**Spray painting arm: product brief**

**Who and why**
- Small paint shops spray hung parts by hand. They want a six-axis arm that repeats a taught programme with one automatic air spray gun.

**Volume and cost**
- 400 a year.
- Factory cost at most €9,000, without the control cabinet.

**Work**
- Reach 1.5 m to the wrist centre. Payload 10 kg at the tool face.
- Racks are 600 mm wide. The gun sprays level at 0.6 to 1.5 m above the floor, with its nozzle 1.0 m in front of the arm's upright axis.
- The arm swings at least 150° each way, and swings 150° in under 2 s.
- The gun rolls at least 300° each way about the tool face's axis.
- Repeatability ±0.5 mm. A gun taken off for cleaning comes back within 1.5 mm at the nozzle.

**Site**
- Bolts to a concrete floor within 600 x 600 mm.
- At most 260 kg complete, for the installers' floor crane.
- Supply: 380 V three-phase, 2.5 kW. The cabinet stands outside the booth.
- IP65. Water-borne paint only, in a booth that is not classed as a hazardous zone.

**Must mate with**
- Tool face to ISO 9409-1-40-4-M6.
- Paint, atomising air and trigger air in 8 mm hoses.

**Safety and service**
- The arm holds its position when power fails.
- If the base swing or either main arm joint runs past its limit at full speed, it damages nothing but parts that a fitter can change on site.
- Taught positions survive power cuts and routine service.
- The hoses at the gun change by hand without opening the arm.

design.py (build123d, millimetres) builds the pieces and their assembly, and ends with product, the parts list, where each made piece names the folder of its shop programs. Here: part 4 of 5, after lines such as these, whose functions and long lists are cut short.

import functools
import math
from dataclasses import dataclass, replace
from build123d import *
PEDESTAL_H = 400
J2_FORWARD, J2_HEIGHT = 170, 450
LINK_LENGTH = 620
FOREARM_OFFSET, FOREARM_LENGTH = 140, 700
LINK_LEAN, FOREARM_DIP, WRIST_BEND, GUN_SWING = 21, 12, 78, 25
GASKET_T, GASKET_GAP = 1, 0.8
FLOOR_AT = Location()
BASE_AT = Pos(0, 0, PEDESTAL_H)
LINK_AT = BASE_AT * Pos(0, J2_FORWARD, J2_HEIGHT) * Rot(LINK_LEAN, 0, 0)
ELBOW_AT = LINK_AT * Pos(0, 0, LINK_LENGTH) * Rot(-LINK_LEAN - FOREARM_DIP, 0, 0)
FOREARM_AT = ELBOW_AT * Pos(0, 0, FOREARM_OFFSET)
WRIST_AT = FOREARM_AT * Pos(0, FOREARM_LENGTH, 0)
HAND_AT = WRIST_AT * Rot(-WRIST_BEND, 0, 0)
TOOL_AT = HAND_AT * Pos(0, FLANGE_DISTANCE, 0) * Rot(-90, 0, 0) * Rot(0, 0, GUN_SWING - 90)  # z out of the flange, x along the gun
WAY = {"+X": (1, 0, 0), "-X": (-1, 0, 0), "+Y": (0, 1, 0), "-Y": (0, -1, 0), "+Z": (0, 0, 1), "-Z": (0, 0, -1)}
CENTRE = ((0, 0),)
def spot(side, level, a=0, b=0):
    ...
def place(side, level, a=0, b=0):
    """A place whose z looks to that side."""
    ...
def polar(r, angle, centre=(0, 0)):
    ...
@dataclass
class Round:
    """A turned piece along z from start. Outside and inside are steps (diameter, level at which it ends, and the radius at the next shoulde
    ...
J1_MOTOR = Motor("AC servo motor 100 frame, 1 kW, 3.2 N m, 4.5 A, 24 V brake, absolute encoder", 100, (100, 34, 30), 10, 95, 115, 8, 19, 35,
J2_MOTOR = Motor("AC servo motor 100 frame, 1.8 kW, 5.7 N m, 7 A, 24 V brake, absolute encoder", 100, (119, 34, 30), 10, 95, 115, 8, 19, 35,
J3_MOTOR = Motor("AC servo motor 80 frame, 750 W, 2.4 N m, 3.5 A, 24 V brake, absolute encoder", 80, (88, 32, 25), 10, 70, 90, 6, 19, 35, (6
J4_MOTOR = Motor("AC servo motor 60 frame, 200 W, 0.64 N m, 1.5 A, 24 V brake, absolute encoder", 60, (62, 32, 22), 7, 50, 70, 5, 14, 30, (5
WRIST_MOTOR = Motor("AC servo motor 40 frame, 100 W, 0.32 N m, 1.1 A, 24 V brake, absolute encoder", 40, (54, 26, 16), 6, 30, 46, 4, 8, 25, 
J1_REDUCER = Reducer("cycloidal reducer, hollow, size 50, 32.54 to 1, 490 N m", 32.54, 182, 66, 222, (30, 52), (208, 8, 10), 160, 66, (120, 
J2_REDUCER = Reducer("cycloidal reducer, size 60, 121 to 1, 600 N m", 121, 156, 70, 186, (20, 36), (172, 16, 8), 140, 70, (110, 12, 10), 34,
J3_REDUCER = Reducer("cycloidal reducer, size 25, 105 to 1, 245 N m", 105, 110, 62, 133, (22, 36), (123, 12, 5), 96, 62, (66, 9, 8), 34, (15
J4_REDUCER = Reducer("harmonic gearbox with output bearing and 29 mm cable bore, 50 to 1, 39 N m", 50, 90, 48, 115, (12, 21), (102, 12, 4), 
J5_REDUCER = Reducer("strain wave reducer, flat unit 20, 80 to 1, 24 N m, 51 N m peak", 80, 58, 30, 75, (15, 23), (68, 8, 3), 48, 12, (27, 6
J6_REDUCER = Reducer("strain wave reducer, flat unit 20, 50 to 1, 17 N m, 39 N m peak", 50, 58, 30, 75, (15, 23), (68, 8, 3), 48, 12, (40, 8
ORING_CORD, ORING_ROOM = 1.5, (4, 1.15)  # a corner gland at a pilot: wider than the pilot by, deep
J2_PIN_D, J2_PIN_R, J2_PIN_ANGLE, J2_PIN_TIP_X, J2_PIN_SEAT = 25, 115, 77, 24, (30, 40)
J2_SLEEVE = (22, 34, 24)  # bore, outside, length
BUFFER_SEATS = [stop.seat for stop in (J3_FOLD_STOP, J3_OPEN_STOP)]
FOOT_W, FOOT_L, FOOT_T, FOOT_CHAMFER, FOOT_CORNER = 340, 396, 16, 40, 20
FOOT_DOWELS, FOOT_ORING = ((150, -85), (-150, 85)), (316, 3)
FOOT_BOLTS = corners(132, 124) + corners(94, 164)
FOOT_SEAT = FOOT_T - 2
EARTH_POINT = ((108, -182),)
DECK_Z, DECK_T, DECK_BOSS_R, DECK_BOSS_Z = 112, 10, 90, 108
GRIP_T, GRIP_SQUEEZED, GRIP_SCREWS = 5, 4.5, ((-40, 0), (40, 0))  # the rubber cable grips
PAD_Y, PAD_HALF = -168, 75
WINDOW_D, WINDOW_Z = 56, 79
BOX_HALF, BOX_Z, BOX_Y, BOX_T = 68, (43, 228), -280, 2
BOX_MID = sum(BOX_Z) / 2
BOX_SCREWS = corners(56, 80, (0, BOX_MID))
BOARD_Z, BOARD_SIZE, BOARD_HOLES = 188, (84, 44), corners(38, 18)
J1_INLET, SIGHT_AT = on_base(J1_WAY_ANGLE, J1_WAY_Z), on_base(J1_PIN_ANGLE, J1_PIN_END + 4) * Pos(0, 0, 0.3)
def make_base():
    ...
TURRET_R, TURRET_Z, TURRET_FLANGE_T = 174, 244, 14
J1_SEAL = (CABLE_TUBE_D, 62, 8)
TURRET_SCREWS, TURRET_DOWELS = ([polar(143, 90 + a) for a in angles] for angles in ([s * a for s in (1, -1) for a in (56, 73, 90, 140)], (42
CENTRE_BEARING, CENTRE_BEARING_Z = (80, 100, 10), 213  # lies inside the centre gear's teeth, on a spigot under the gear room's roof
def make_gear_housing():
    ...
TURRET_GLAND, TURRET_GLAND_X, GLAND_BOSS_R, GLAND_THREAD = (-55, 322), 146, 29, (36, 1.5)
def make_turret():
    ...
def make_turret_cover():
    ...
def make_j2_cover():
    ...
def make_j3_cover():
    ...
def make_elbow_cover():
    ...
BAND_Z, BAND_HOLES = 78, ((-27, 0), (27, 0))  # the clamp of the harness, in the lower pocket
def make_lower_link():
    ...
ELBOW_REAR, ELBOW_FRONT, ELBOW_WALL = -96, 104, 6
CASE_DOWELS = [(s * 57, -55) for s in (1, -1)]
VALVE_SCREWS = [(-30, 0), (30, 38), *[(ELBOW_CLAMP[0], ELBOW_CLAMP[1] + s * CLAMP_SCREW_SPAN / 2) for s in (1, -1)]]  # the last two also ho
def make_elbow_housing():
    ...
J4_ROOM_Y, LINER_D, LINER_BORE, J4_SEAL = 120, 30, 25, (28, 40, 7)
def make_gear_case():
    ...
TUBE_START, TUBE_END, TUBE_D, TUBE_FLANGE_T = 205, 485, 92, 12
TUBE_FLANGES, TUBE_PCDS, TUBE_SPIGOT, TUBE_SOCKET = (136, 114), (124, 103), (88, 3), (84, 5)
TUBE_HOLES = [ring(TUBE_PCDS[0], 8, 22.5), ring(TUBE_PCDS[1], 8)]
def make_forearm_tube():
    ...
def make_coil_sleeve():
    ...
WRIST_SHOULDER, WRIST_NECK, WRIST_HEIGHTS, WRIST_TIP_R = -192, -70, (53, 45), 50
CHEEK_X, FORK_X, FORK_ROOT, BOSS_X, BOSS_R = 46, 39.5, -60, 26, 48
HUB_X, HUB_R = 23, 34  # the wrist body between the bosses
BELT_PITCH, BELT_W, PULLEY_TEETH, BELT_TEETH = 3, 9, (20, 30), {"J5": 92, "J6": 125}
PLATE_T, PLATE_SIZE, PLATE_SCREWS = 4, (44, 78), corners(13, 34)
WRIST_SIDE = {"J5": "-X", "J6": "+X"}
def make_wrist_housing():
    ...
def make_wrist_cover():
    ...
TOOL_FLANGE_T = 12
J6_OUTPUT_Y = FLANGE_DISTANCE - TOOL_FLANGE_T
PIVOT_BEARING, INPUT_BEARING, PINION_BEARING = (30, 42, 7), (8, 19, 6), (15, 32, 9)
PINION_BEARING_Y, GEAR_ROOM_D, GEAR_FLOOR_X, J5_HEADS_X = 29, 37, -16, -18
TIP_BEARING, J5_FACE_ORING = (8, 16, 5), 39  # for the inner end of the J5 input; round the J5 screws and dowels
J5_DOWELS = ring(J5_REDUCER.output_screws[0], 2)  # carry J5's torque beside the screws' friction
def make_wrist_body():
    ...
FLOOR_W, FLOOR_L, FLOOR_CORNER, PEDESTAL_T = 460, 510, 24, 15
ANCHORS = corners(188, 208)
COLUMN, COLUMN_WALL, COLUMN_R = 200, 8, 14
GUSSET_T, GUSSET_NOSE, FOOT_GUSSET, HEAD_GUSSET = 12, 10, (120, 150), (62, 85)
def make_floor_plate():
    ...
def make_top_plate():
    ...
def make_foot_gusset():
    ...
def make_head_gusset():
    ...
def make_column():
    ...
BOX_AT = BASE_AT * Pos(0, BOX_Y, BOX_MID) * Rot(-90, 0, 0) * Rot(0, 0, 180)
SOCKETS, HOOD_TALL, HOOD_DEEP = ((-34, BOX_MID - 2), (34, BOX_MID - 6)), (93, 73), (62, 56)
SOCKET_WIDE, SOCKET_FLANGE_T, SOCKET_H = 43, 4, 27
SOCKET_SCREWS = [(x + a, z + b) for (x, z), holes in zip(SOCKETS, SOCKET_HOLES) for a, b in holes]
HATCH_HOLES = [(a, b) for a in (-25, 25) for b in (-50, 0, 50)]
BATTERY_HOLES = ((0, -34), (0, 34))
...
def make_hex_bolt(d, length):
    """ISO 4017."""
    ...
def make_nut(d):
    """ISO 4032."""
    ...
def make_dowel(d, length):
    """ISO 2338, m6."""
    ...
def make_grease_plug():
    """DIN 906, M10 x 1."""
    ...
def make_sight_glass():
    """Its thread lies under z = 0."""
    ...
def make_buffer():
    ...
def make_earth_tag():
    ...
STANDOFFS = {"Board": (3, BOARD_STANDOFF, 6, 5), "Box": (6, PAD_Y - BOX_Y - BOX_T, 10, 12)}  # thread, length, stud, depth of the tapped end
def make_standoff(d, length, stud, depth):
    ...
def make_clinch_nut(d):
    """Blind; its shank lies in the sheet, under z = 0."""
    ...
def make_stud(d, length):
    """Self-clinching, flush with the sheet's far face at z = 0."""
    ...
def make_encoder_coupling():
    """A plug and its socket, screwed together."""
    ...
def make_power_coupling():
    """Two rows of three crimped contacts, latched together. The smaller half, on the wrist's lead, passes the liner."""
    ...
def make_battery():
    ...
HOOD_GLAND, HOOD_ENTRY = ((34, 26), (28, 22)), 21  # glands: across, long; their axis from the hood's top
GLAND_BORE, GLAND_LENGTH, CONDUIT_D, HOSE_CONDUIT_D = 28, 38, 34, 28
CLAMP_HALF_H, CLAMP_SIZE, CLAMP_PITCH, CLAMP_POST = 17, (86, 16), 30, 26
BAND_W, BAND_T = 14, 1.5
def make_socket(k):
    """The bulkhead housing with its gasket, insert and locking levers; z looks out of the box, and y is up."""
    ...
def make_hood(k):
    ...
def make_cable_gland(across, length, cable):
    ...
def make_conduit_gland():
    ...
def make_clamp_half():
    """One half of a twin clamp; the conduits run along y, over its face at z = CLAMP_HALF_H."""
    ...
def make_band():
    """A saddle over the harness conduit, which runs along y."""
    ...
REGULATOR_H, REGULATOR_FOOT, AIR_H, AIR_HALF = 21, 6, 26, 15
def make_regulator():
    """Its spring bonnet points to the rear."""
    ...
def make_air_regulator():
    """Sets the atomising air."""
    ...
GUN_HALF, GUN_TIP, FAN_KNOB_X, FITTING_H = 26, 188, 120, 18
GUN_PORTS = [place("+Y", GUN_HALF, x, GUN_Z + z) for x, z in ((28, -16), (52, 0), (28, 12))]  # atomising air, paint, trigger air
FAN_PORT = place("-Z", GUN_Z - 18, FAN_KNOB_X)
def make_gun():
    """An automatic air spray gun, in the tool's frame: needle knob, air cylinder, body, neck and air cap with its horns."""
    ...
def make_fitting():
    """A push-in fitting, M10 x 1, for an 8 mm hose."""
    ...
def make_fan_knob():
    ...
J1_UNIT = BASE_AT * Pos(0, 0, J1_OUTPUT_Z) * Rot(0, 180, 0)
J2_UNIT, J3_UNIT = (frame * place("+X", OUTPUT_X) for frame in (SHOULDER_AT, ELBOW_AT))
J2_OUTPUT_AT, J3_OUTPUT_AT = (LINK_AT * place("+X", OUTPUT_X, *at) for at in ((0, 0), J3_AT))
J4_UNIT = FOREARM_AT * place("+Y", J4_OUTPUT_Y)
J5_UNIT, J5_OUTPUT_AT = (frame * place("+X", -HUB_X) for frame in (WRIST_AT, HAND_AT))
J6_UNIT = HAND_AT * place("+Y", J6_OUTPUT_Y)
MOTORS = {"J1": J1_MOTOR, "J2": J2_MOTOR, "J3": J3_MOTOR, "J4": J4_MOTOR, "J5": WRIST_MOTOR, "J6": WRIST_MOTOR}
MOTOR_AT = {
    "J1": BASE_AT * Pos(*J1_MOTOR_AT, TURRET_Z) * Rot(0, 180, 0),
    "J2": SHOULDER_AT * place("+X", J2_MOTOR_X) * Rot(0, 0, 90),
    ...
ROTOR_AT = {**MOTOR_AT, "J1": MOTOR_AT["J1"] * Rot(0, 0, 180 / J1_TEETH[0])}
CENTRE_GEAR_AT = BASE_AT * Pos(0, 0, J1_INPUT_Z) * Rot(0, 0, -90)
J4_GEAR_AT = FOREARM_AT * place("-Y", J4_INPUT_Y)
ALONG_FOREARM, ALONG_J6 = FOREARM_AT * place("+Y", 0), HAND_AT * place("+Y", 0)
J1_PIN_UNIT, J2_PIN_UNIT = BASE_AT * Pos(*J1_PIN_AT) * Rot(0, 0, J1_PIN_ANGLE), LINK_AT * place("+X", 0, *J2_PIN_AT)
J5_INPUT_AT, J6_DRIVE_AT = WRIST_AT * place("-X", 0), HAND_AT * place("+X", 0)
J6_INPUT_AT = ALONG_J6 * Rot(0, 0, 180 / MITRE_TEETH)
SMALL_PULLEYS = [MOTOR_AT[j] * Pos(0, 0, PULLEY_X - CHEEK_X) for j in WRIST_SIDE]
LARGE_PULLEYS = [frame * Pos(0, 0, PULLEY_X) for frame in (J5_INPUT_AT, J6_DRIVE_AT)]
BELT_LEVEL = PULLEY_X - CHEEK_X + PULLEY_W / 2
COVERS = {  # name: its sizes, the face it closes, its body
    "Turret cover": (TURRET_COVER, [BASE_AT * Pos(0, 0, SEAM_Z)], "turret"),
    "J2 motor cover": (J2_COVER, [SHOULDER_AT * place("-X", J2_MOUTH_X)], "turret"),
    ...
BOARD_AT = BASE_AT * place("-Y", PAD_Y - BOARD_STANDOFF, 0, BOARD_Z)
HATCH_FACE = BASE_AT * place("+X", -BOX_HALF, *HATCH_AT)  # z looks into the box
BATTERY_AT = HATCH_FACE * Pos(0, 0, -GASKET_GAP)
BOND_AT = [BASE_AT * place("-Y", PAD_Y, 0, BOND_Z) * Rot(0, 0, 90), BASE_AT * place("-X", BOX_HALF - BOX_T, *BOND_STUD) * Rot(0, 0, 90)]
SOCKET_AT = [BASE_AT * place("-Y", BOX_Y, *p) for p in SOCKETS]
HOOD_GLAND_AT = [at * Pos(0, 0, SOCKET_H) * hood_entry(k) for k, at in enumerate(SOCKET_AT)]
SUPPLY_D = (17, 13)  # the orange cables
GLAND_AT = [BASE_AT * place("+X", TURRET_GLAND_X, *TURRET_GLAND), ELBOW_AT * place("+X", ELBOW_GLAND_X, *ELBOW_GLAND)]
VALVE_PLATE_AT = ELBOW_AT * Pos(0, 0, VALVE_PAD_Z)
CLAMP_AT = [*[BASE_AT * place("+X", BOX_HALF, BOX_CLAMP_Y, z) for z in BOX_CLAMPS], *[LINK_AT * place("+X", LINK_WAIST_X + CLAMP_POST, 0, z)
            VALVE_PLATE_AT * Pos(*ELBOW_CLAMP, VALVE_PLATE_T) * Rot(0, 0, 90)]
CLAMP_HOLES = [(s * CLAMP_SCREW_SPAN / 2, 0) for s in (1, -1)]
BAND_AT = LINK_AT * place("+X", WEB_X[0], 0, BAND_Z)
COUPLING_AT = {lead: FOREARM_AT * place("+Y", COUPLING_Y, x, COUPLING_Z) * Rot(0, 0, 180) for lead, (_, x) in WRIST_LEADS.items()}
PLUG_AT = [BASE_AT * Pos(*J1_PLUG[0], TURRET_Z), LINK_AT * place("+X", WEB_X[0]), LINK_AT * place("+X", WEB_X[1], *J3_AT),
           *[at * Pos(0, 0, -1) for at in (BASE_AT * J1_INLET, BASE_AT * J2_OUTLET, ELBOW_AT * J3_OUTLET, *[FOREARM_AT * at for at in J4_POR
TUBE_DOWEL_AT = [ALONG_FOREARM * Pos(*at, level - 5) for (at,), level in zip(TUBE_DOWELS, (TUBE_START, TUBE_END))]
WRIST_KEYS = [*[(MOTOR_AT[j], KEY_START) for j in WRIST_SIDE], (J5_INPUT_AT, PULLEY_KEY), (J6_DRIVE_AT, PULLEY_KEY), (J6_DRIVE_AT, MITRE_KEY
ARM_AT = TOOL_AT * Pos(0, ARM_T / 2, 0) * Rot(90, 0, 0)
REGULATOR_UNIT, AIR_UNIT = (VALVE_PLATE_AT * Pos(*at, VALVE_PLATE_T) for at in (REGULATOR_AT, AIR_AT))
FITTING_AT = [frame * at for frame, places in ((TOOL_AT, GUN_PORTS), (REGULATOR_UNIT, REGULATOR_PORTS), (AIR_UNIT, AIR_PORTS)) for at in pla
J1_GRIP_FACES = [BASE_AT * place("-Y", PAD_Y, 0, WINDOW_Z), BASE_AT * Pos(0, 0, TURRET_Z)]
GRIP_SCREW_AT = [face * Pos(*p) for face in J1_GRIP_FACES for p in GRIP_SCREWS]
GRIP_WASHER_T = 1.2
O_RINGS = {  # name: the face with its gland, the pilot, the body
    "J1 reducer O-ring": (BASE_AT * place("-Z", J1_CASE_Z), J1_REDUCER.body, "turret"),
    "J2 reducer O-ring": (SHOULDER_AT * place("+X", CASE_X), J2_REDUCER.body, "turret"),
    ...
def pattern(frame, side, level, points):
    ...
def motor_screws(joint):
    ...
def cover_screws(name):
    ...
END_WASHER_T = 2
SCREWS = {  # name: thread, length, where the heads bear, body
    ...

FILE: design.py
    "Tube rear screw": (5, 20, pattern(ALONG_FOREARM, "+Z", TUBE_START + TUBE_FLANGE_T, TUBE_HOLES[0]), "forearm"),
    "Tube front screw": (5, 20, pattern(ALONG_FOREARM, "-Z", TUBE_END - TUBE_FLANGE_T, TUBE_HOLES[1]), "forearm"),
    "J5 case screw": (3, 18, pattern(J5_INPUT_AT, "+Z", J5_HEADS, J5_REDUCER.case_holes()), "forearm"),
    "J5 output screw": (4, 12, pattern(HAND_AT, "+X", J5_HEADS_X, J5_REDUCER.output_holes()), "wrist"),
    "Input housing screw": (3, 14, pattern(WRIST_AT, "+X", CHEEK_X, J5_REDUCER.case_holes()), "forearm"),
    "J6 input screw": (3, 8, pattern(J6_INPUT_AT, "+Z", PINION_SHAFT.end + WAVE_WEB, CENTRE), "J6 input"),
    "J6 case screw": (3, 18, pattern(ALONG_J6, "+Z", CAP_Y + CAP_T, J6_REDUCER.case_holes()), "wrist"),
    "Tool flange screw": (3, 14, pattern(TOOL_AT, "+Z", -4, TOOL_SCREWS), "flange"),
    **{f"{j} motor screw": (4, 10, motor_screws(j), "forearm") for j in WRIST_SIDE},
    **{f"{j} plate screw": (4, 10, pattern(MOTOR_AT[j], "+Z", PLATE_T, PLATE_SCREWS), "forearm") for j in WRIST_SIDE},
    **{f"{name} screw": cover_screws(name) for name in COVERS},
    **{f"{name} grip screw": (5, 14, pattern(face, "+Z", GRIP_SQUEEZED + GRIP_WASHER_T, GRIP_SCREWS), body) for name, face, body in zip(("Base", "Turret"), J1_GRIP_FACES, ("frame", "turret"))},
    "Board screw": (3, 6, pattern(BOARD_AT, "+Z", BOARD_T, BOARD_HOLES), "frame"),
    "Hatch screw": (4, 10, pattern(BATTERY_AT, "-Z", -BOX_T, HATCH_HOLES), "frame"),
    "Bond screw": (6, 10, [BOND_AT[0] * Pos(0, 0, 1)], "frame"),
    "Socket screw": (4, 10, pattern(BASE_AT, "-Y", BOX_Y - SOCKET_FLANGE_T, SOCKET_SCREWS), "frame"),
    "Box screw": (6, 12, pattern(BASE_AT, "-Y", BOX_Y - 1, BOX_SCREWS), "frame"),
    "Earth screw": (6, 12, pattern(BASE_AT, "+Z", FOOT_T + 1, EARTH_POINT), "frame"),
    "Box clamp screw": (5, 40, [at for frame in CLAMP_AT[:2] for at in pattern(frame, "+Z", 2 * CLAMP_HALF_H, CLAMP_HOLES)], "frame"),
    "Link clamp screw": (5, 70, [at for frame in CLAMP_AT[2:4] for at in pattern(frame, "+Z", 2 * CLAMP_HALF_H, CLAMP_HOLES)], "lower link"),
    "Elbow clamp screw": (5, 50, pattern(CLAMP_AT[4], "+Z", 2 * CLAMP_HALF_H, CLAMP_HOLES), "elbow"),
    "Band screw": (5, 10, pattern(BAND_AT, "+Z", BAND_T, BAND_HOLES), "lower link"),
    "Valve plate screw": (5, 12, pattern(VALVE_PLATE_AT, "+Z", VALVE_PLATE_T, VALVE_SCREWS[:2]), "elbow"),
    "Regulator screw": (4, 10, pattern(VALVE_PLATE_AT, "+Z", VALVE_PLATE_T + REGULATOR_FOOT, REGULATOR_SCREWS), "elbow"),
    "Air regulator screw": (4, 30, pattern(VALVE_PLATE_AT, "+Z", VALVE_PLATE_T + AIR_H, AIR_SCREWS), "elbow"),
    "Gun arm screw": (5, 20, pattern(TOOL_AT, "-Z", 2, ARM_SCREWS), "flange"),
    "Adapter screw": (6, 20, pattern(TOOL_AT, "+Z", ADAPTER_T, TOOL_THREADS), "flange"),
    "Gun screw": (6, 25, pattern(ARM_AT, "+Z", ARM_T, GUN_SCREWS), "flange"),
}
SET_SCREWS = {  # name: the shaft's frame at its level, body
    "J5 motor set screw": (SMALL_PULLEYS[0] * Pos(0, 0, -PULLEY_HUB / 2), "J5 rotor"),
    "J6 motor set screw": (SMALL_PULLEYS[1] * Pos(0, 0, -PULLEY_HUB / 2), "J6 rotor"),
    "J5 pulley set screw": (LARGE_PULLEYS[0] * Pos(0, 0, PULLEY_W / 2), "J5 input"),
    "J6 pulley set screw": (LARGE_PULLEYS[1] * Pos(0, 0, PULLEY_W / 2), "J6 drive"),
    "Drive mitre set screw": (J6_DRIVE_AT * Pos(0, 0, MITRE_SET), "J6 drive"),
    "Driven mitre set screw": (J6_INPUT_AT * Pos(0, 0, MITRE_SET), "J6 input"),
}


def screws(name):
    d, length, places, _ = SCREWS[name]
    return [at * make_cap_screw(d, length) for at in places]


def set_screw(name):
    key = keyseat("", 0)
    return SET_SCREWS[name][0] * place("+X", key.level + key.stock + SET_SCREW[1]) * make_set_screw(*SET_SCREW)


def o_ring(name):
    face, pilot, _ = O_RINGS[name]
    return face * Pos(0, 0, -ORING_ROOM[1] / 2) * make_o_ring(pilot)


def gaskets(name):
    cover, faces, _ = COVERS[name]
    return each(faces, make_gasket(cover), (GASKET_GAP - GASKET_T) / 2)


def each(places, piece, lift=0):
    return [at * Pos(0, 0, lift) * piece for at in places]


def where(frame, *point):
    return (frame * Pos(*point)).position


def way(frame, side="+Z"):
    return where(frame, *WAY[side]) - frame.position


def listed(vector):
    return [round(v, 4) for v in vector]


# ---------------------------------------------------------------- cable ways: a way is a list of (body, point, direction)
LEAD_BEND = 32


def on(body, frame, *points):
    return [(body, where(frame, *p)) for p in points]


def bent(nodes, radius=LEAD_BEND):
    """Straight runs between the nodes, with a bend at each."""
    points = [p for _, p in nodes]
    runs = [b - a for a, b in zip(points, points[1:])]
    turns = [0, *(math.tan(math.radians(a.get_angle(b)) / 2) for a, b in zip(runs, runs[1:])), 0]
    out = [(nodes[0][0], points[0], runs[0].normalized())]
    for k in range(1, len(nodes) - 1):
        body, corner, a, b = nodes[k][0], points[k], runs[k - 1].normalized(), runs[k].normalized()
        if turns[k] < 0.01:
            out.append((body, corner, b))
            continue
        r = min(radius, *(0.97 * runs[i].length / (turns[i] + turns[i + 1]) for i in (k - 1, k)))
        middle = corner + (b - a).normalized() * r * (math.hypot(1, turns[k]) - 1)
        out += [(body, corner - a * r * turns[k], a), (body, middle, (a + b).normalized()), (body, corner + b * r * turns[k], b)]
    return out + [(nodes[-1][0], points[-1], runs[-1].normalized())]


def flowing(nodes, first, last):
    """A free curve through the nodes that starts and ends in the given directions."""
    runs = [b[1] - a[1] for a, b in zip(nodes, nodes[1:])]
    between = [a.normalized() * b.length + b.normalized() * a.length for a, b in zip(runs, runs[1:])]
    return [(body, p, Vector(direction).normalized()) for (body, p), direction in zip(nodes, [first, *between, last])]


def beside(path, side, end=None):
    """The way of a lead that starts so far to the side of a bundle's middle. With end, the bundle is twisted evenly to bring it there."""
    turned = lambda vector, axis, angle: vector.rotate(Axis((0, 0, 0), axis), angle) if abs(angle) > 0.01 else vector
    sides = [Vector(side)]
    for (_, _, a), (_, _, b) in zip(path, path[1:]):
        sides.append(turned(sides[-1], a.cross(b), a.get_angle(b)))
    twist = sides[-1].get_signed_angle(end, path[-1][2]) if end else 0
    return [(body, p + turned(s, d, twist * k / (len(path) - 1)), d) for k, ((body, p, d), s) in enumerate(zip(path, sides))]


def backward(path):
    return [(body, p, -d) for body, p, d in path[::-1]]


def onward(path, nodes, run, radius=LEAD_BEND):
    """The way, straight on for run, and then through the nodes."""
    body, point, direction = path[-1]
    return path + bent([(body, point), (body, point + direction * run), *nodes], radius)[1:]


def cable(d, finish, path):
    return {"d": d, "finish": finish, "through": [[body, listed(point), listed(direction)] for body, point, direction in path]}


def harness_conduit():
    """From the turret's gland, through the lower link, to the elbow's gland."""
    low = flowing([*on("turret", GLAND_AT[0], (0, 0, GLAND_LENGTH)), *on("turret", BASE_AT, (255, -26, 306), (281, 48, 290), (256, 132, 316)), *on("lower link", LINK_AT, (198, -2, -54), (164, 0, 15)), *on("lower link", BAND_AT, (0, -BAND_W, CONDUIT_D / 2))],
                  way(GLAND_AT[0]), way(LINK_AT))
    middle = flowing([*on("lower link", BAND_AT, (0, 22, CONDUIT_D / 2)), *on("lower link", LINK_AT, (146, 0, 144), (120, 0, 186), (110, 0, 240))], way(LINK_AT), way(LINK_AT))
    high = flowing([*on("lower link", LINK_AT, (118, 0, 400), (130, 0, 470), (163, 6, 526), (206, 42, 572)), *on("elbow", ELBOW_AT, (240, 70, 76), (218, -4, 134)), *on("elbow", GLAND_AT[1], (0, 0, GLAND_LENGTH))],
                   way(LINK_AT), way(GLAND_AT[1], "-Z"))
    return low + middle + high


def to_plug(joint, lead, run, end=1):
    x, y, z = MOTORS[joint].socket(lead, end)
    return [(x, y, z + end * run), (x, y, z)]


def coiled(angle):
    """A wrist lead's way round the inside of the forearm's sleeve, from that angle."""
    r = COIL_D / 2
    slant = math.atan2(2 * math.pi * r, COIL_PITCH)
    ease = [(math.degrees(COIL_EASE * (1 - math.cos(a)) / r), COIL_EASE * math.sin(a), a) for a in (0, slant / 2, slant)]
    first, rise, _ = ease[-1]
    sweep, steps = 360 * COIL_TURNS - 2 * first, round(8 * COIL_TURNS)
    turns = [(first + sweep * k / steps, rise + COIL_PITCH * sweep * k / steps / 360, slant) for k in range(1, steps)]
    length = 2 * rise + COIL_PITCH * sweep / 360
    path = []
    for turn, y, a in [*ease, *turns, *[(360 * COIL_TURNS - turn, length - y, a) for turn, y, a in ease[::-1]]]:
        point, (dx, dz) = Vector(spot("Y", COIL_START + y, *polar(r, angle + turn))), polar(math.sin(a), angle + turn + 90)
        path.append(("forearm", where(FOREARM_AT, *point), where(FOREARM_AT, dx, math.cos(a), dz) - FOREARM_AT.position))
    return path


def service_loop(lead):
    """The middle of the power or the encoder leads, from the base's grip over an arch to their socket. It lets the box come 180 off its pad."""
    (x, z), back = SOCKETS[lead < 0], BOX_Y + 12
    if lead > 0:
        points, radius = [(-POWER_MIDDLE, -215, WINDOW_Z), (48, -215, 150), (48, -217, 204), (x, -226, 204), (x, -226, z - 13), (x, back, z - 13)], 40
    else:
        points, radius = [(-ENCODER_MIDDLE, -181, WINDOW_Z), (-32, -208, WINDOW_Z), (-6, -255, 70), (-6, -255, 198), (x + 7, -245, 198), (x + 4, -244, z), (x + 4, back, z)], 23
    return bent(on("frame", BASE_AT, (points[0][0], PAD_Y, WINDOW_Z), *points), radius)


def wrist_lead(joint, lead):
    """From its coupling through the liner and the coil to its motor. The power lead enters its plug from the flange's side, the encoder lead from the brake's."""
    coupling, length, angle = COUPLING_AT[joint, lead], (POWER_COUPLING if lead > 0 else ENCODER_COUPLING)[-1], WRIST_LEADS[joint, lead][0]
    along = lambda r, turn, *levels: [spot("Y", y, *polar(r, angle + turn)) for y in levels]
    path = bent([*on("elbow", coupling, (0, 0, length), (0, 0, length + 12)), *on("elbow", FOREARM_AT, *along(J4_BUNDLE_R, 0, ELBOW_FRONT - 11, LINER.end + 12)),
                 *on("forearm", FOREARM_AT, *along(COIL_D / 2, 0, COIL_START - 12, COIL_START))], 26) + coiled(angle)[1:]
    bend = 3 * LEAD_D[joint, lead] + 1
    corner, plug = on("forearm", MOTOR_AT[joint], *to_plug(joint, lead, bend + 1, lead))
    behind = (FOREARM_AT.inverse() * Pos(corner[1])).position
    return onward(path, [*on("forearm", FOREARM_AT, (behind.X, FOREARM_LENGTH + WRIST_SHOULDER + 11, behind.Z)), corner, plug], 14, bend)


def motor_leads():
    """A power and brake lead and an encoder lead from the sockets to each motor. Their loop in the base takes J1's twist.
    The harness is made on the bench, with its plugs and both inserts on. It is drawn in from the base's window, plugs first, and is changed as a whole."""
    riser = bent([*on("frame", BASE_AT, *[(*p, WINDOW_Z) for p in ((0, PAD_Y), (0, -104), (112, -62), (112, 66), (0, 112), (0, 0))], (0, 0, DECK_BOSS_Z + 15)), *on("turret", BASE_AT, (0, 0, TURRET_Z + 6))], 42)
    y, z = TURRET_GLAND
    trunk = onward(beside(riser, (-TRUNK_MIDDLE, 0, 0))[-1:], [*on("turret", BASE_AT, (52, -4, z), (67, y, z)), *on("turret", GLAND_AT[0], (0, 0, GLAND_LENGTH))], z - TURRET_Z - 6)
    conduit = [*harness_conduit(), ("elbow", where(GLAND_AT[1], 0, 0, -30), way(GLAND_AT[1], "-Z"))]
    leads = []
    for (joint, lead), (u, v) in J1_BUNDLE.items():
        finish, d = "orange rubber" if lead > 0 else "dark grey rubber", LEAD_D[joint, lead]
        plug, bend = functools.partial(to_plug, joint, lead), 3 * d + 1
        path = backward(beside(service_loop(lead), ((POWER_MIDDLE if lead > 0 else ENCODER_MIDDLE) - u, 0, v)))[:-1] + beside(riser, (-u, 0, v))
        if joint == "J1":
            path = onward(path, on("turret", MOTOR_AT[joint], *plug(16 if lead > 0 else 40)), 14 if lead > 0 else 9, bend)
        elif joint == "J2":
            path = onward(path, [*on("turret", BASE_AT, (u, 92 + 12 * lead, 284 + 10 * lead)), *on("turret", MOTOR_AT[joint], *plug(52 + 18 * lead))], 32 + 10 * lead, bend)
        else:
            path += beside(trunk, (u - TRUNK_MIDDLE, v, 0))[1:]
            path += beside(conduit, path[-1][1] - conduit[0][1], way(FOREARM_AT, "+Y") * (u - TRUNK_MIDDLE) - way(FOREARM_AT) * v)[1:]
            if joint == "J3":
                path = onward(path, [*on("elbow", ELBOW_AT, (-2 - 12 * lead, -48, 62)), *on("elbow", MOTOR_AT[joint], *plug(40 - 5 * lead))], 73 + 23 * lead, bend)
            else:
                ahead = on("elbow", MOTOR_AT[joint], *plug(40, -1)) if joint == "J4" else on("elbow", COUPLING_AT[joint, lead], (0, 0, -4), (0, 0, 0))
                path = onward(path, ahead, path[-1][1].X - ahead[0][1].X, bend)
        leads.append(cable(d, finish, path))
        if (joint, lead) in WRIST_LEADS:
            leads.append(cable(d, finish, wrist_lead(joint, lead)))
    return leads


def battery_leads():
    """Like the motors' leads, all are long enough to let the box come off; the battery's own pair also lets the hatch be drawn out."""
    x, y = BOARD_PLUGS[-1]
    slack = bent([*on("frame", BATTERY_AT, (0, BATTERY_SIZE[1] / 2, 12), (0, 40, 12), (-26, 40, 16), (-26, -40, 16), (28, -40, 16), (28, y + BOARD_Z - BOX_MID, 16)), *on("frame", BOARD_AT, (x, y, 20), (x, y, BOARD_T))], 7)
    pack = [cable(1.5, finish, beside(slack, (s, 0, 0), Vector(-s, 0, 0))) for s, finish in ((1, "red plastic"), (-1, "black plastic"))]
    pairs = []
    for k, p in enumerate(BOARD_PLUGS[:6]):
        x = 3 * k - 2
        loop = on("frame", BASE_AT, (x, -199, 220), (x, -199, 160), (x + 6, -233, 160), (x + 18, -233, 54), (x + 24, -252, 54), (x + 28, -252, 106), (x + 28, BOX_Y + 12, 106))
        pairs.append(cable(2.5, "black plastic", bent([*on("frame", BOARD_AT, (*p, BOARD_T), (*p, 10), (x, 32, 9)), *loop], 8)))
    return pack + pairs


def floor_cables():
    mouth = Vector(5, -336, 352)
    down = Vector(0.5, 0.25, -0.83)
    sleeve = flowing(on("frame", FLOOR_AT, mouth, (70, -312, 252), (150, -270, 140), (244, -180, 70), (268, -50, 54), (238, 80, 70), (186, 205, 92), (128, 340, 58), (88, 490, 36), (112, 650, 36)), down, (0.45, 0.9, 0))
    supply = [cable(d, "#e8702a rubber", flowing([*on("frame", at, (0, 0, 0), (0, 0, length)), ("frame", mouth + Vector(16 * s, 0, 8 * s) + down * 20)], (0, 0, -1), down)) for d, at, (_, length), s in zip(SUPPLY_D, HOOD_GLAND_AT, HOOD_GLAND, (-1, 1))]
    earth = flowing([*on("frame", BASE_AT, (EARTH_POINT[0][0], EARTH_POINT[0][1] - 10, FOOT_T + 2), (104, -225, 14), (70, -290, 4)), ("frame", mouth + Vector(22, 0, 14)), ("frame", mouth + Vector(14, 0, 0) + down * 30)], (0, -1, 0), down)
    bond = bent([*on("frame", BOND_AT[0], (0, -10, 2.75), (0, -46, 2.75)), *on("frame", BASE_AT, (46, -182, 100), (46, -212, 56), (58, -258, 80), (62, -256, 156), (63, -190, 156)), *on("frame", BOND_AT[1], (0, -38, 2.75), (0, -10, 2.75))], 10)
    return [cable(70, "#8d9098 rubber", sleeve), *supply, cable(4, "yellow plastic", earth), cable(3, "yellow plastic", bond)]

def paint_conduits():
    """The twin conduits for paint and air, from 205 above the floor to the elbow's top; each node has the way in which the pair is spread.
    The loop between box and link is 1370 long; taut round the turret at the end of J1, it needs 1160."""
    up, link_up, link_across = Vector(0, 0, 1), way(LINK_AT), way(LINK_AT, "+Y")
    clamp = lambda k, body, along: on(body, CLAMP_AT[k], (0, along, CLAMP_HALF_H))
    inward, elbow_across = way(CLAMP_AT[4], "+Y"), way(CLAMP_AT[4], "+X")
    runs = [
        ([*on("frame", FLOOR_AT, (100, -280, 205), (88, -244, 330)), *clamp(0, "frame", -10)], (-0.1, 0.4, 1), up, [(0, 1, 0)] * 3),
        ([*clamp(1, "frame", 10), *on("frame", BASE_AT, (145, -241, 314), (260, -275, 352), (400, -240, 327)), *on("turret", BASE_AT, (428, -125, 258), (354, 5, 212), (275, 182, 216), (234, 232, 392)), *clamp(2, "lower link", -10)], up, link_up,
         [(0, 1, 0), (0, 1, 0), (0, 1, 0), (-0.7, 0.7, 0), (-1, 0, 0), (-1, -0.3, 0), (-1, 0, 0), (-0.6, 0.8, 0), link_across]),
        ([*clamp(3, "lower link", 10), *on("lower link", LINK_AT, (259, -22, 599)), *on("elbow", ELBOW_AT, (300, -83, 43), (289, -117, 157), (218, -105, 220), (140, -78, 234)), *clamp(4, "elbow", -10)], link_up, inward,
         [link_across, link_across, *[elbow_across] * 5]),
        (clamp(4, "elbow", 12), inward, inward, [elbow_across]),
    ]
    middle = [(node, Vector(spread)) for nodes, first, last, spreads in runs for node, spread in zip(flowing(nodes, first, last), spreads)]
    return [cable(HOSE_CONDUIT_D, "black plastic", [(body, p + (spread - d * spread.dot(d)).normalized() * s * CLAMP_PITCH / 2, d) for (body, p, d), spread in middle]) for s in (1, -1)]


# The gun's hoses are spiral hoses of soft PA12, 8 x 6, 15 bar, with straight tails. Their heat-set coils hang screwed into one another on the elbow's left.
# These pay out as J4 and J6 wind the hoses round forearm and gun, take up the twist, and close again as the hoses unwind
SPIRAL_D, SPIRAL_TURNS, SPIRAL_STEP, SPIRAL_EASE = 100, 3.4, 9, 55  # mean diameter, turns, rise from hose to hose, radius into the tail
SPIRAL_AT, SPIRAL_TOP, SPIRAL_STAGGER = (-128, 94), 218, 15  # in the elbow's frame; each hose runs in so many degrees after the last


def spiral(k):
    """A gun hose's way round its coil, which it enters level at the top and leaves straight down."""
    r, pitch, ease = SPIRAL_D / 2, len(GUN_PORTS) * SPIRAL_STEP, SPIRAL_EASE + k * SPIRAL_STEP
    slope = math.atan2(pitch, 2 * math.pi * r)
    first, last, steps = (k + 1) * SPIRAL_STAGGER, 360 * SPIRAL_TURNS, round(8 * SPIRAL_TURNS)
    turns = [(turn, pitch * turn / 360, slope) for turn in (first + (last - first) * n / steps for n in range(steps + 1))]
    tail = [(last + math.degrees(ease * (math.sin(a) - math.sin(slope)) / r), pitch * SPIRAL_TURNS + ease * (math.cos(slope) - math.cos(a)), a) for a in map(math.radians, (30, 60, 90))]
    return [("elbow", where(ELBOW_AT, *polar(r, -90 - turn, SPIRAL_AT), SPIRAL_TOP + k * SPIRAL_STEP - drop), where(ELBOW_AT, *polar(math.cos(a), 180 - turn), -math.sin(a)) - ELBOW_AT.position)
            for turn, drop, a in turns + tail]


def gun_hoses():
    """The rear conduit brings paint, which runs through its regulator to the gun. The front one brings two air lines, each from its own valve at the cabinet:
    atomising air, set to 1.5 to 3 bar at its regulator, and trigger air at 5 bar, straight to the piston that pulls the gun's needle."""
    paint_in, paint_out, air_in, air_out = FITTING_AT[3:]
    mouth = lambda side, up, along: on("elbow", CLAMP_AT[4], (side, along, CLAMP_HALF_H + up))
    out_of = lambda fitting: on("elbow", fitting, (0, 0, 4), (0, 0, FITTING_H))
    starts = [(out_of(air_out), 30), (out_of(paint_out), 22), ([*mouth(CLAMP_PITCH / 2 + 5, -6, 0), *mouth(CLAMP_PITCH / 2 + 5, -6, 30)], 75)]  # each with its straight run
    hoses = []
    for k, ((start, run), at, finish) in enumerate(zip(starts, FITTING_AT, ("white plastic", "#e23b2e plastic", "#3b55c8 plastic"))):
        dy, dz = polar(5, 120 * k + 60)
        coil = spiral(k)
        lead_in = onward(bent(start), [coil[0][:2]], run)
        nodes = [coil[-1][:2], *on("elbow", ELBOW_AT, (-106 + SPIRAL_STEP * (k - 1), 126, 10)),
                 *[(body, Vector(x + 8 * (k - 1), y + dy, z + dz)) for body, (x, y, z) in (("elbow", (-75, 62, 1262)), ("elbow", (-55, 172, 1146)), ("forearm", (-25, 330, 1106)), ("forearm", (15, 484, 1146)))],
                 *on("flange", at, (-104, 0, 44), (-44, 0, 70), (0, 0, FITTING_H + 6))]
        hoses.append(cable(8, finish, [*lead_in[:-1], *coil[:-1], *flowing(nodes, way(ELBOW_AT, "-Z"), way(at, "-Z")), ("flange", where(at, 0, 0, 4), way(at, "-Z"))]))
    paint = bent([*mouth(-CLAMP_PITCH / 2, REGULATOR_H - CLAMP_HALF_H, 0), out_of(paint_in)[0]])
    air = bent([*mouth(CLAMP_PITCH / 2 - 2, 3, 0), *on("elbow", air_in, (0, 0, 50), (0, 0, 4))], 26)
    return [*hoses, cable(8, "#2f8f7a plastic", paint), cable(8, "white plastic", air)]


# ---------------------------------------------------------------- the work
PASS_HALF, PASS_Y, PASS_HEIGHTS = 320, 800, (1500, 1380, 1260)  # of the wrist centre


def spraying(x, z):
    """The joints' angles that put the wrist centre there, with the gun level and square to the rack."""
    out, up, forearm = math.hypot(x, PASS_Y) - J2_FORWARD, z - PEDESTAL_H - J2_HEIGHT, math.hypot(FOREARM_LENGTH, FOREARM_OFFSET)
    span = math.hypot(out, up)
    link = math.atan2(up, out) + math.acos((LINK_LENGTH ** 2 + span ** 2 - forearm ** 2) / (2 * LINK_LENGTH * span))
    pitch = math.atan2(up - LINK_LENGTH * math.sin(link), out - LINK_LENGTH * math.cos(link)) - math.atan2(FOREARM_OFFSET, FOREARM_LENGTH)
    j1, j2, tilt = -math.degrees(math.atan2(x, PASS_Y)), math.degrees(link) - 90 - LINK_LEAN, math.degrees(pitch) + FOREARM_DIP
    return {joint: round(angle, 1) for joint, angle in {"J1": j1, "J2": j2, "J3": tilt - j2, "J5": -tilt, "J6": j1 - GUN_SWING}.items()}


def spray_passes():
    return [{"move": spraying((-1) ** k * x, z), "seconds": 0.5 if n else 0.3 if k else 0.8, "steady": n > 0} for k, z in enumerate(PASS_HEIGHTS) for n, x in enumerate((-PASS_HALF, 0, PASS_HALF))]


if __name__ == "__main__":
    motor_parts = {j: [make(MOTORS[j]) for make in (make_motor, make_brake, make_encoder, make_rotor)] for j in MOTORS}
    mitre_gear, clamp_half, grease_plug, buffer = make_mitre_gear(), make_clamp_half(), make_grease_plug(), make_buffer()
    quarters = [Rot(0, 0, a) for a in (0, 90, 180, 270)]
    input_bearings = [WRIST_AT * place("+X", x) for x in INPUT_BEARING_X] + [J5_INPUT_AT * Pos(0, 0, INPUT_BEARING_X[1])]
    pinion_bearings = [ALONG_J6 * Pos(0, 0, y) for y in (PINION_BEARING_Y, PINION_BEARING_Y + PINION_BEARING[2])]
    assembly = Compound(children=[
        FLOOR_AT * make_floor_plate(),  # Floor plate-1
        Pos(0, 0, PEDESTAL_T) * make_column(),  # Column-1
        Pos(0, 0, PEDESTAL_H - PEDESTAL_T) * make_top_plate(),  # Top plate-1
        *each([q * Pos(COLUMN / 2, GUSSET_T / 2, PEDESTAL_T) * Rot(90, 0, 0) for q in quarters], make_foot_gusset()),  # Foot gusset
        *each([q * Pos(COLUMN / 2, -GUSSET_T / 2, PEDESTAL_H - PEDESTAL_T) * Rot(-90, 0, 0) for q in quarters], make_head_gusset()),  # Head gusset
        *each(pattern(FLOOR_AT, "+Z", 0, ANCHORS), Round(0, [(16, 55)], edge=0.6).solid()),  # Anchor stud
        *each(pattern(FLOOR_AT, "+Z", PEDESTAL_T, ANCHORS), make_ring(17, 30, 3, 0.05)),  # Anchor washer
        *each(pattern(FLOOR_AT, "+Z", PEDESTAL_T + 3, ANCHORS), make_nut(16)),  # Anchor nut
        *each(pattern(BASE_AT, "+Z", -11, FOOT_DOWELS), make_dowel(10, 20)),  # Foot dowel
        BASE_AT * Pos(0, 0, 0.4 * FOOT_ORING[1]) * make_o_ring(*FOOT_ORING),  # Foot O-ring-1
        BASE_AT * make_base(),  # Base-1
        *each(pattern(BASE_AT, "+Z", FOOT_SEAT, FOOT_BOLTS), make_ring(13, 24, 2.5, 0.05)),  # Foot washer
        *each(pattern(BASE_AT, "+Z", FOOT_SEAT + 2.5, FOOT_BOLTS), make_hex_bolt(12, 30)),  # Foot bolt
        *each([BASE_AT * Pos(*EARTH_POINT[0], FOOT_T), *BOND_AT], make_earth_tag()),  # Earth tag
        *screws("Earth screw"),  # Earth screw
        *each(pattern(BOARD_AT, "+Z", -BOARD_STANDOFF, BOARD_HOLES), make_standoff(*STANDOFFS["Board"])),  # Board standoff
        BOARD_AT * make_battery_board(),  # Battery board-1
        *screws("Board screw"),  # Board screw
        BATTERY_AT * make_battery(),  # Encoder battery-1
        *each(pattern(BATTERY_AT, "+Z", -BOX_T, BATTERY_HOLES), make_stud(3, 8)),  # Battery stud
        *each(pattern(BATTERY_AT, "+Z", 2, BATTERY_HOLES), make_nut(3)),  # Battery nut
        BATTERY_AT * Pos(0, 0, -BOX_T) * make_battery_hatch(),  # Battery hatch-1
        HATCH_FACE * Pos(0, 0, -(GASKET_GAP + GASKET_T) / 2) * make_hatch_gasket(),  # Hatch gasket-1
        *screws("Hatch screw"),  # Hatch screw
        *each(pattern(HATCH_FACE, "+Z", BOX_T, HATCH_HOLES), make_clinch_nut(4)),  # Hatch nut
        *screws("Bond screw"),  # Bond screw
        BOND_AT[1] * Pos(0, 0, -BOX_T) * make_stud(6, 12),  # Bond stud-1
        BOND_AT[1] * Pos(0, 0, 1) * make_nut(6),  # Bond nut-1
        BASE_AT * place("-Y", PAD_Y, 0, BOX_MID) * make_box_gasket(),  # Box gasket-1
        BOX_AT * make_connector_box(),  # Connector box-1
        *each(pattern(BASE_AT, "-Y", PAD_Y, BOX_SCREWS), make_standoff(*STANDOFFS["Box"])),  # Box spacer
        *each(pattern(BASE_AT, "-Y", BOX_Y, BOX_SCREWS), make_ring(6.7, 11, 1, 0.05)),  # Box screw seal
        *screws("Box screw"),  # Box screw
        SOCKET_AT[0] * make_socket(0),  # Power socket-1
        SOCKET_AT[1] * make_socket(1),  # Encoder socket-1
        *screws("Socket screw"),  # Socket screw
        *each(pattern(BASE_AT, "+Y", BOX_Y + BOX_T, SOCKET_SCREWS), make_clinch_nut(4)),  # Socket nut
        *each([J1_GRIP_FACES[0] * Pos(0, 0, GRIP_T) * Rot(0, 180, 0), J1_GRIP_FACES[1]], make_j1_cable_grip()),  # J1 cable grip
        *each(GRIP_SCREW_AT, make_ring(5.3, 8, GRIP_SQUEEZED)),  # Grip sleeve
        *each(GRIP_SCREW_AT, make_ring(5.3, 15, GRIP_WASHER_T, 0.05), GRIP_SQUEEZED),  # Grip washer
        *screws("Base grip screw"),  # Base grip screw
        *screws("Turret grip screw"),  # Turret grip screw
        SOCKET_AT[0] * Pos(0, 0, SOCKET_H) * make_hood(0),  # Power hood-1
        SOCKET_AT[1] * Pos(0, 0, SOCKET_H) * make_hood(1),  # Encoder hood-1
        HOOD_GLAND_AT[0] * make_cable_gland(*HOOD_GLAND[0], SUPPLY_D[0]),  # Power cable gland-1
        HOOD_GLAND_AT[1] * make_cable_gland(*HOOD_GLAND[1], SUPPLY_D[1]),  # Encoder cable gland-1
        BASE_AT * make_cable_tube(),  # Cable tube-1
        o_ring("J1 carrier O-ring"),  # J1 carrier O-ring-1
        o_ring("J1 grease way O-ring"),  # J1 grease way O-ring-1
        J1_UNIT * make_reducer_output(J1_REDUCER),  # J1 reducer output-1
        J1_UNIT * make_reducer_case(J1_REDUCER),  # J1 reducer case-1
        J1_UNIT * Rot(0, 0, 90) * make_hollow_input(J1_REDUCER, J1_INPUT),  # J1 reducer input-1
        *screws("J1 carrier screw"),  # J1 carrier screw
        CENTRE_GEAR_AT * make_centre_gear(),  # J1 centre gear-1
        CENTRE_GEAR_AT * Pos(0, 0, CENTRE_SEAT) * make_bearing_ring(CENTRE_BEARING, False),  # Centre bearing outer ring-1
        BASE_AT * Pos(0, 0, CENTRE_BEARING_Z) * make_bearing_ring(CENTRE_BEARING, True),  # Centre bearing inner ring-1
        *screws("Centre gear screw"),  # Centre gear screw
        o_ring("J1 reducer O-ring"),  # J1 reducer O-ring-1
        BASE_AT * make_gear_housing(),  # J1 gear housing-1
        *screws("J1 case screw"),  # J1 case screw
        BASE_AT * place("-Z", TURRET_Z - 0.5) * make_lip_seal(J1_SEAL),  # J1 lip seal-1
        J1_PIN_UNIT * make_j1_stop_pin(),  # J1 stop pin-1
        *screws("J1 stop screw"),  # J1 stop screw
        BASE_AT * SIGHT_AT * make_sight_glass(),  # Sight glass-1
        J2_PIN_UNIT * make_j2_stop_pin(),  # J2 stop pin-1
        J2_PIN_UNIT * Pos(0, 0, J2_PIN_TIP_X) * make_ring(J2_SLEEVE[0] - 0.4, *J2_SLEEVE[1:], 1),  # J2 stop sleeve-1
        *screws("J2 stop screw"),  # J2 stop screw
        *each([LINK_AT * at for at in BUFFER_SEATS], buffer),  # Stop buffer
        *each(PLUG_AT, grease_plug),  # Grease plug
        o_ring("J1 motor O-ring"),  # J1 motor O-ring-1
        MOTOR_AT["J1"] * motor_parts["J1"][0],  # J1 motor-1
        MOTOR_AT["J1"] * motor_parts["J1"][1],  # J1 brake-1
        MOTOR_AT["J1"] * motor_parts["J1"][2],  # J1 encoder-1
        ROTOR_AT["J1"] * motor_parts["J1"][3],  # J1 rotor-1
        *each([ROTOR_AT[j] for j in ("J1", "J2", "J3")], make_key(J1_MOTOR)),  # Motor key
        ROTOR_AT["J1"] * make_j1_pinion(),  # J1 pinion-1
        ROTOR_AT["J1"] * Pos(0, 0, J1_PINION.blank.end) * make_ring(6.6, 24, END_WASHER_T),  # J1 end washer-1
        *screws("J1 pinion screw"),  # J1 pinion screw
        *screws("J1 motor screw"),  # J1 motor screw
        *each(pattern(BASE_AT, "+Z", TURRET_Z - 12, TURRET_DOWELS), make_dowel(8, 20)),  # Turret dowel
        BASE_AT * make_turret(),  # Turret-1
        *screws("Turret screw"),  # Turret screw
        o_ring("J2 reducer O-ring"),  # J2 reducer O-ring-1
        J2_UNIT * make_reducer_case(J2_REDUCER),  # J2 reducer case-1
        J2_OUTPUT_AT * make_reducer_output(J2_REDUCER),  # J2 reducer output-1
        MOTOR_AT["J2"] * make_input_gear(J2_MOTOR),  # J2 reducer input-1
        *screws("J2 case screw"),  # J2 case screw
        o_ring("J2 motor O-ring"),  # J2 motor O-ring-1
        MOTOR_AT["J2"] * motor_parts["J2"][0],  # J2 motor-1
        MOTOR_AT["J2"] * motor_parts["J2"][1],  # J2 brake-1
        MOTOR_AT["J2"] * motor_parts["J2"][2],  # J2 encoder-1
        ROTOR_AT["J2"] * motor_parts["J2"][3],  # J2 rotor-1
        *screws("J2 draw screw"),  # J2 draw screw
        *screws("J2 motor screw"),  # J2 motor screw
        LINK_AT * make_lower_link(),  # Lower link-1
        o_ring("J2 output O-ring"),  # J2 output O-ring-1
        o_ring("J3 output O-ring"),  # J3 output O-ring-1
        *screws("J2 output screw"),  # J2 output screw
        *screws("J3 output screw"),  # J3 output screw
        ELBOW_AT * make_elbow_housing(),  # Elbow housing-1
        o_ring("J3 reducer O-ring"),  # J3 reducer O-ring-1
        J3_UNIT * make_reducer_case(J3_REDUCER),  # J3 reducer case-1
        J3_OUTPUT_AT * make_reducer_output(J3_REDUCER),  # J3 reducer output-1
        MOTOR_AT["J3"] * make_input_gear(J3_MOTOR),  # J3 reducer input-1
        *screws("J3 case screw"),  # J3 case screw
        o_ring("J3 motor O-ring"),  # J3 motor O-ring-1
        MOTOR_AT["J3"] * motor_parts["J3"][0],  # J3 motor-1
        MOTOR_AT["J3"] * motor_parts["J3"][1],  # J3 brake-1
        MOTOR_AT["J3"] * motor_parts["J3"][2],  # J3 encoder-1
        ROTOR_AT["J3"] * motor_parts["J3"][3],  # J3 rotor-1
        *screws("J3 draw screw"),  # J3 draw screw
        *screws("J3 motor screw"),  # J3 motor screw
        FOREARM_AT * make_gear_case(),  # J4 gear case-1
        *each(pattern(FOREARM_AT, "+Y", ELBOW_FRONT - 9, CASE_DOWELS), make_dowel(6, 16)),  # Gear case dowel
        *screws("Gear case screw"),  # Gear case screw
        ALONG_FOREARM * make_cable_liner(),  # Cable liner-1
        ALONG_FOREARM * Pos(0, 0, LINER.inside[0][1] - GRIP_T) * make_j4_cable_grip(),  # J4 cable grip-1
        *each([COUPLING_AT[j, 1] for j in WRIST_SIDE], make_power_coupling()),  # Power coupling
        *each([COUPLING_AT[j, -1] for j in WRIST_SIDE], make_encoder_coupling()),  # Encoder coupling
        o_ring("J4 reducer O-ring"),  # J4 reducer O-ring-1
        J4_UNIT * make_reducer_case(J4_REDUCER),  # J4 reducer case-1
        J4_UNIT * make_reducer_output(J4_REDUCER),  # J4 reducer output-1
        J4_UNIT * make_hollow_input(J4_REDUCER, J4_INPUT),  # J4 reducer input-1
        *screws("J4 case screw"),  # J4 case screw
        J4_GEAR_AT * make_j4_gear(),  # J4 gear-1
        *screws("J4 gear screw"),  # J4 gear screw
        o_ring("J4 motor O-ring"),  # J4 motor O-ring-1
        MOTOR_AT["J4"] * motor_parts["J4"][0],  # J4 motor-1
        MOTOR_AT["J4"] * motor_parts["J4"][1],  # J4 brake-1
        MOTOR_AT["J4"] * motor_parts["J4"][2],  # J4 encoder-1
        ROTOR_AT["J4"] * motor_parts["J4"][3],  # J4 rotor-1
        ROTOR_AT["J4"] * make_key(J4_MOTOR),  # J4 motor key-1
        ROTOR_AT["J4"] * make_j4_pinion(),  # J4 pinion-1
        ROTOR_AT["J4"] * Pos(0, 0, J4_PINION.blank.end) * make_ring(5.5, 18, END_WASHER_T),  # J4 end washer-1
        *screws("J4 pinion screw"),  # J4 pinion screw
        *screws("J4 motor screw"),  # J4 motor screw
        ALONG_FOREARM * make_forearm_hub(),  # Forearm hub-1
        *screws("Hub screw"),  # Hub screw
        FOREARM_AT * place("-Y", J4_SEAL_Y + J4_SEAL[2]) * make_lip_seal(J4_SEAL),  # J4 lip seal-1
        *each(TUBE_DOWEL_AT, make_dowel(4, 10)),  # Tube dowel
        ALONG_FOREARM * make_forearm_tube(),  # Forearm tube-1
        ALONG_FOREARM * make_coil_sleeve(),  # Coil sleeve-1
        o_ring("Hub O-ring"),  # Hub O-ring-1
        o_ring("Wrist O-ring"),  # Wrist O-ring-1
        ALONG_FOREARM * Pos(0, 0, TUBE_END + TUBE_SPIGOT[1] + (GRIP_SQUEEZED - GRIP_T) / 2) * make_wrist_cable_grip(),  # Wrist cable grip-1
        *screws("Tube rear screw"),  # Tube rear screw
        *screws("Tube front screw"),  # Tube front screw
        WRIST_AT * make_wrist_housing(),  # Wrist housing-1
        *each([MOTOR_AT[j] for j in WRIST_SIDE], make_motor_plate()),  # Motor plate
        *each([MOTOR_AT[j] for j in WRIST_SIDE], motor_parts["J5"][0]),  # Wrist motor
        *each([MOTOR_AT[j] for j in WRIST_SIDE], motor_parts["J5"][1]),  # Wrist brake
        *each([MOTOR_AT[j] for j in WRIST_SIDE], motor_parts["J5"][2]),  # Wrist encoder
        *each([MOTOR_AT[j] for j in WRIST_SIDE], motor_parts["J5"][3]),  # Wrist rotor
        *screws("J5 motor screw"),  # J5 motor screw
        *screws("J6 motor screw"),  # J6 motor screw
        *screws("J5 plate screw"),  # J5 plate screw
        *screws("J6 plate screw"),  # J6 plate screw
        *each([frame * Pos(0, 0, start - KEY_START) for frame, start in WRIST_KEYS], make_key(WRIST_MOTOR)),  # Wrist key
        *each(SMALL_PULLEYS, make_pulley(PULLEY_TEETH[0])),  # Motor pulley
        *each(LARGE_PULLEYS, make_pulley(PULLEY_TEETH[1])),  # Driven pulley
        set_screw("J5 motor set screw"),  # J5 motor set screw-1
        set_screw("J6 motor set screw"),  # J6 motor set screw-1
        set_screw("J5 pulley set screw"),  # J5 pulley set screw-1
        set_screw("J6 pulley set screw"),  # J6 pulley set screw-1
        MOTOR_AT["J5"] * Pos(0, 0, BELT_LEVEL) * make_belt(BELT_TEETH["J5"]),  # J5 belt-1
        MOTOR_AT["J6"] * Pos(0, 0, BELT_LEVEL) * make_belt(BELT_TEETH["J6"]),  # J6 belt-1
        J5_UNIT * make_reducer_case(J5_REDUCER),  # J5 reducer case-1
        J5_OUTPUT_AT * make_reducer_output(J5_REDUCER),  # J5 reducer output-1
        J5_UNIT * make_j5_wave_input(),  # J5 reducer input-1
        o_ring("J5 fork O-ring"),  # J5 fork O-ring-1
        o_ring("J5 housing O-ring"),  # J5 housing O-ring-1
        J5_INPUT_AT * make_j5_input_housing(),  # J5 input housing-1
        *screws("J5 case screw"),  # J5 case screw
        J5_OUTPUT_AT * make_bearing_ring(TIP_BEARING, False),  # Tip bearing outer ring-1
        J5_UNIT * make_bearing_ring(TIP_BEARING, True),  # Tip bearing inner ring-1
        o_ring("J5 output O-ring"),  # J5 output O-ring-1
        HAND_AT * make_wrist_body(),  # Wrist body-1
        *screws("J5 output screw"),  # J5 output screw
        *each(pattern(J5_OUTPUT_AT, "+Z", -5.5, J5_DOWELS), make_dowel(4, 10)),  # J5 dowel
        HAND_AT * place("-X", HUB_X) * make_bearing_ring(PIVOT_BEARING, False),  # Pivot bearing outer ring-1
        WRIST_AT * place("-X", HUB_X) * make_bearing_ring(PIVOT_BEARING, True),  # Pivot bearing inner ring-1
        WRIST_AT * place("+X", 0) * make_input_housing(),  # J6 input housing-1
        o_ring("J6 fork O-ring"),  # J6 fork O-ring-1
        *screws("Input housing screw"),  # Input housing screw
        WRIST_AT * place("-X", INPUT_SEAL_X + INPUT_SEAL[2]) * make_lip_seal(INPUT_SEAL),  # J6 lip seal-1
        *each(input_bearings, make_bearing_ring(INPUT_BEARING, False)),  # Input bearing outer ring
        *each(input_bearings, make_bearing_ring(INPUT_BEARING, True)),  # Input bearing inner ring
        J6_DRIVE_AT * make_input_shaft(),  # J6 input shaft-1
        *each([J5_INPUT_AT, J6_DRIVE_AT], make_ring(*PULLEY_SPACER), INPUT_END),  # Pulley spacer
        *each([J6_DRIVE_AT, J6_INPUT_AT], mitre_gear),  # Mitre gear
        set_screw("Drive mitre set screw"),  # Drive mitre set screw-1
        set_screw("Driven mitre set screw"),  # Driven mitre set screw-1
        J6_INPUT_AT * make_pinion_shaft(),  # J6 pinion shaft-1
        *each(pinion_bearings, make_bearing_ring(PINION_BEARING, False)),  # Pinion bearing outer ring
        *each(pinion_bearings, make_bearing_ring(PINION_BEARING, True)),  # Pinion bearing inner ring
        ALONG_J6 * make_bearing_sleeve(),  # J6 bearing sleeve-1
        J6_UNIT * make_reducer_case(J6_REDUCER),  # J6 reducer case-1

        TOOL_AT * Pos(0, 0, -TOOL_FLANGE_T) * make_reducer_output(J6_REDUCER),  # J6 reducer output-1
        J6_INPUT_AT * Pos(0, 0, J6_OUTPUT_Y) * make_j6_wave_input(),  # J6 reducer input-1
        *screws("J6 input screw"),  # J6 input screw
        ALONG_J6 * make_wrist_cap(),  # Wrist cap-1
        *screws("J6 case screw"),  # J6 case screw
        HAND_AT * place("-Y", WRIST_CAP.end - 0.3) * make_lip_seal(FLANGE_SEAL),  # Flange lip seal-1
        TOOL_AT * make_tool_flange(),  # Tool flange-1
        *screws("Tool flange screw"),  # Tool flange screw
        *gaskets("Turret cover"),  # Turret cover gasket
        *each(COVERS["Turret cover"][1], make_turret_cover(), GASKET_GAP),  # Turret cover
        *screws("Turret cover screw"),  # Turret cover screw
        *gaskets("J2 motor cover"),  # J2 motor cover gasket
        *each(COVERS["J2 motor cover"][1], make_j2_cover(), GASKET_GAP),  # J2 motor cover
        *screws("J2 motor cover screw"),  # J2 motor cover screw
        *gaskets("J3 motor cover"),  # J3 motor cover gasket
        *each(COVERS["J3 motor cover"][1], make_j3_cover(), GASKET_GAP),  # J3 motor cover
        *screws("J3 motor cover screw"),  # J3 motor cover screw
        *gaskets("Elbow cover"),  # Elbow cover gasket
        *each(COVERS["Elbow cover"][1], make_elbow_cover(), GASKET_GAP),  # Elbow cover
        *screws("Elbow cover screw"),  # Elbow cover screw
        *gaskets("Wrist cover"),  # Wrist cover gasket
        *each(COVERS["Wrist cover"][1], make_wrist_cover(), GASKET_GAP),  # Wrist cover
        *screws("Wrist cover screw"),  # Wrist cover screw
        *each(GLAND_AT, make_conduit_gland()),  # Conduit gland
        BAND_AT * make_band(),  # Harness band-1
        *screws("Band screw"),  # Band screw
        *each([at for frame in CLAMP_AT[2:4] for at in pattern(frame, "-Z", 0, CLAMP_HOLES)], make_ring(5.3, 12, CLAMP_POST)),  # Clamp post
        *each(CLAMP_AT, clamp_half),  # Clamp saddle
        *each([at * place("-Z", 2 * CLAMP_HALF_H) for at in CLAMP_AT], clamp_half),  # Clamp cap
        *screws("Box clamp screw"),  # Box clamp screw
        *each([at for frame in CLAMP_AT[:2] for at in pattern(frame, "-Z", -BOX_T, CLAMP_HOLES)], make_clinch_nut(5)),  # Box clamp nut
        *screws("Link clamp screw"),  # Link clamp screw
        *screws("Elbow clamp screw"),  # Elbow clamp screw
        VALVE_PLATE_AT * make_valve_plate(),  # Valve plate-1
        *screws("Valve plate screw"),  # Valve plate screw
        REGULATOR_UNIT * make_regulator(),  # Paint regulator-1
        *screws("Regulator screw"),  # Regulator screw
        AIR_UNIT * make_air_regulator(),  # Air regulator-1
        *screws("Air regulator screw"),  # Air regulator screw
        TOOL_AT * Pos(*TOOL_DOWEL[0], -6) * make_dowel(6, 10),  # Tool dowel-1
        TOOL_AT * make_gun_adapter(),  # Gun adapter-1
        *screws("Adapter screw"),  # Adapter screw
        ARM_AT * make_gun_arm(),  # Gun arm-1
        *screws("Gun arm screw"),  # Gun arm screw
        TOOL_AT * make_gun(),  # Spray gun-1
        *screws("Gun screw"),  # Gun screw
        TOOL_AT * FAN_PORT * make_fan_knob(),  # Fan knob-1
        *each(FITTING_AT, make_fitting()),  # Hose fitting
    ])

    WHITE, BLACK = "#e4e6df paint", "#1b1b1c paint"
    IRON, CAST_ALUMINIUM, BAR_ALUMINIUM, MILD, GEAR_STEEL = "ductile iron", "aluminium A356", "aluminium 6061-T6", "mild steel S235", "case-hardening steel 16MnCr5"
    MADE = {
        "Floor plate": (MILD, "#77797b paint"), "Column": (MILD, BLACK), "Top plate": (MILD, BLACK), "Foot gusset": (MILD, BLACK), "Head gusset": (MILD, BLACK),
        "Base": (IRON, WHITE), "J1 gear housing": (IRON, WHITE), "Turret": (IRON, WHITE), "Lower link": (IRON, WHITE),
        **{name: (CAST_ALUMINIUM, WHITE) for name in ("Elbow housing", "J4 gear case", "Forearm tube", "Wrist housing", "Wrist body", *COVERS)},
        **{f"{name} gasket": ("rubber NBR", "dark grey rubber") for name in (*COVERS, "Hatch")}, "Box gasket": ("foam", "dark grey rubber"),
        **{f"{name} cable grip": ("rubber NBR", "black rubber") for name in ("J1", "J4", "Wrist")},
        **{name: (GEAR_STEEL, "ground steel") for name in ("J1 centre gear", "J1 pinion", "J4 gear", "J4 pinion")},
        **{name: ("steel C45", "bright steel") for name in ("Cable tube", "Cable liner", "J6 input shaft", "J6 pinion shaft")}, **{f"{j} stop pin": ("structural steel S355", "zinc steel") for j in ("J1", "J2")},
        "Connector box": ("steel DC01", WHITE), "Battery hatch": ("steel DC01", WHITE), "Battery board": ("FR4", "green plastic"),
        "Forearm hub": (BAR_ALUMINIUM, WHITE), "Wrist cap": (BAR_ALUMINIUM, WHITE), **{name: (BAR_ALUMINIUM, "aluminium") for name in ("J5 input housing", "J6 input housing", "J6 bearing sleeve")},
        "Coil sleeve": ("HDPE", "white plastic"),
        "Tool flange": ("alloy steel 42CrMo4", "blackened steel"), "Motor plate": (MILD, "zinc steel"), "Valve plate": ("stainless steel 304", "stainless steel"),
        "Gun adapter": (BAR_ALUMINIUM, BLACK), "Gun arm": (BAR_ALUMINIUM, BLACK),
    }
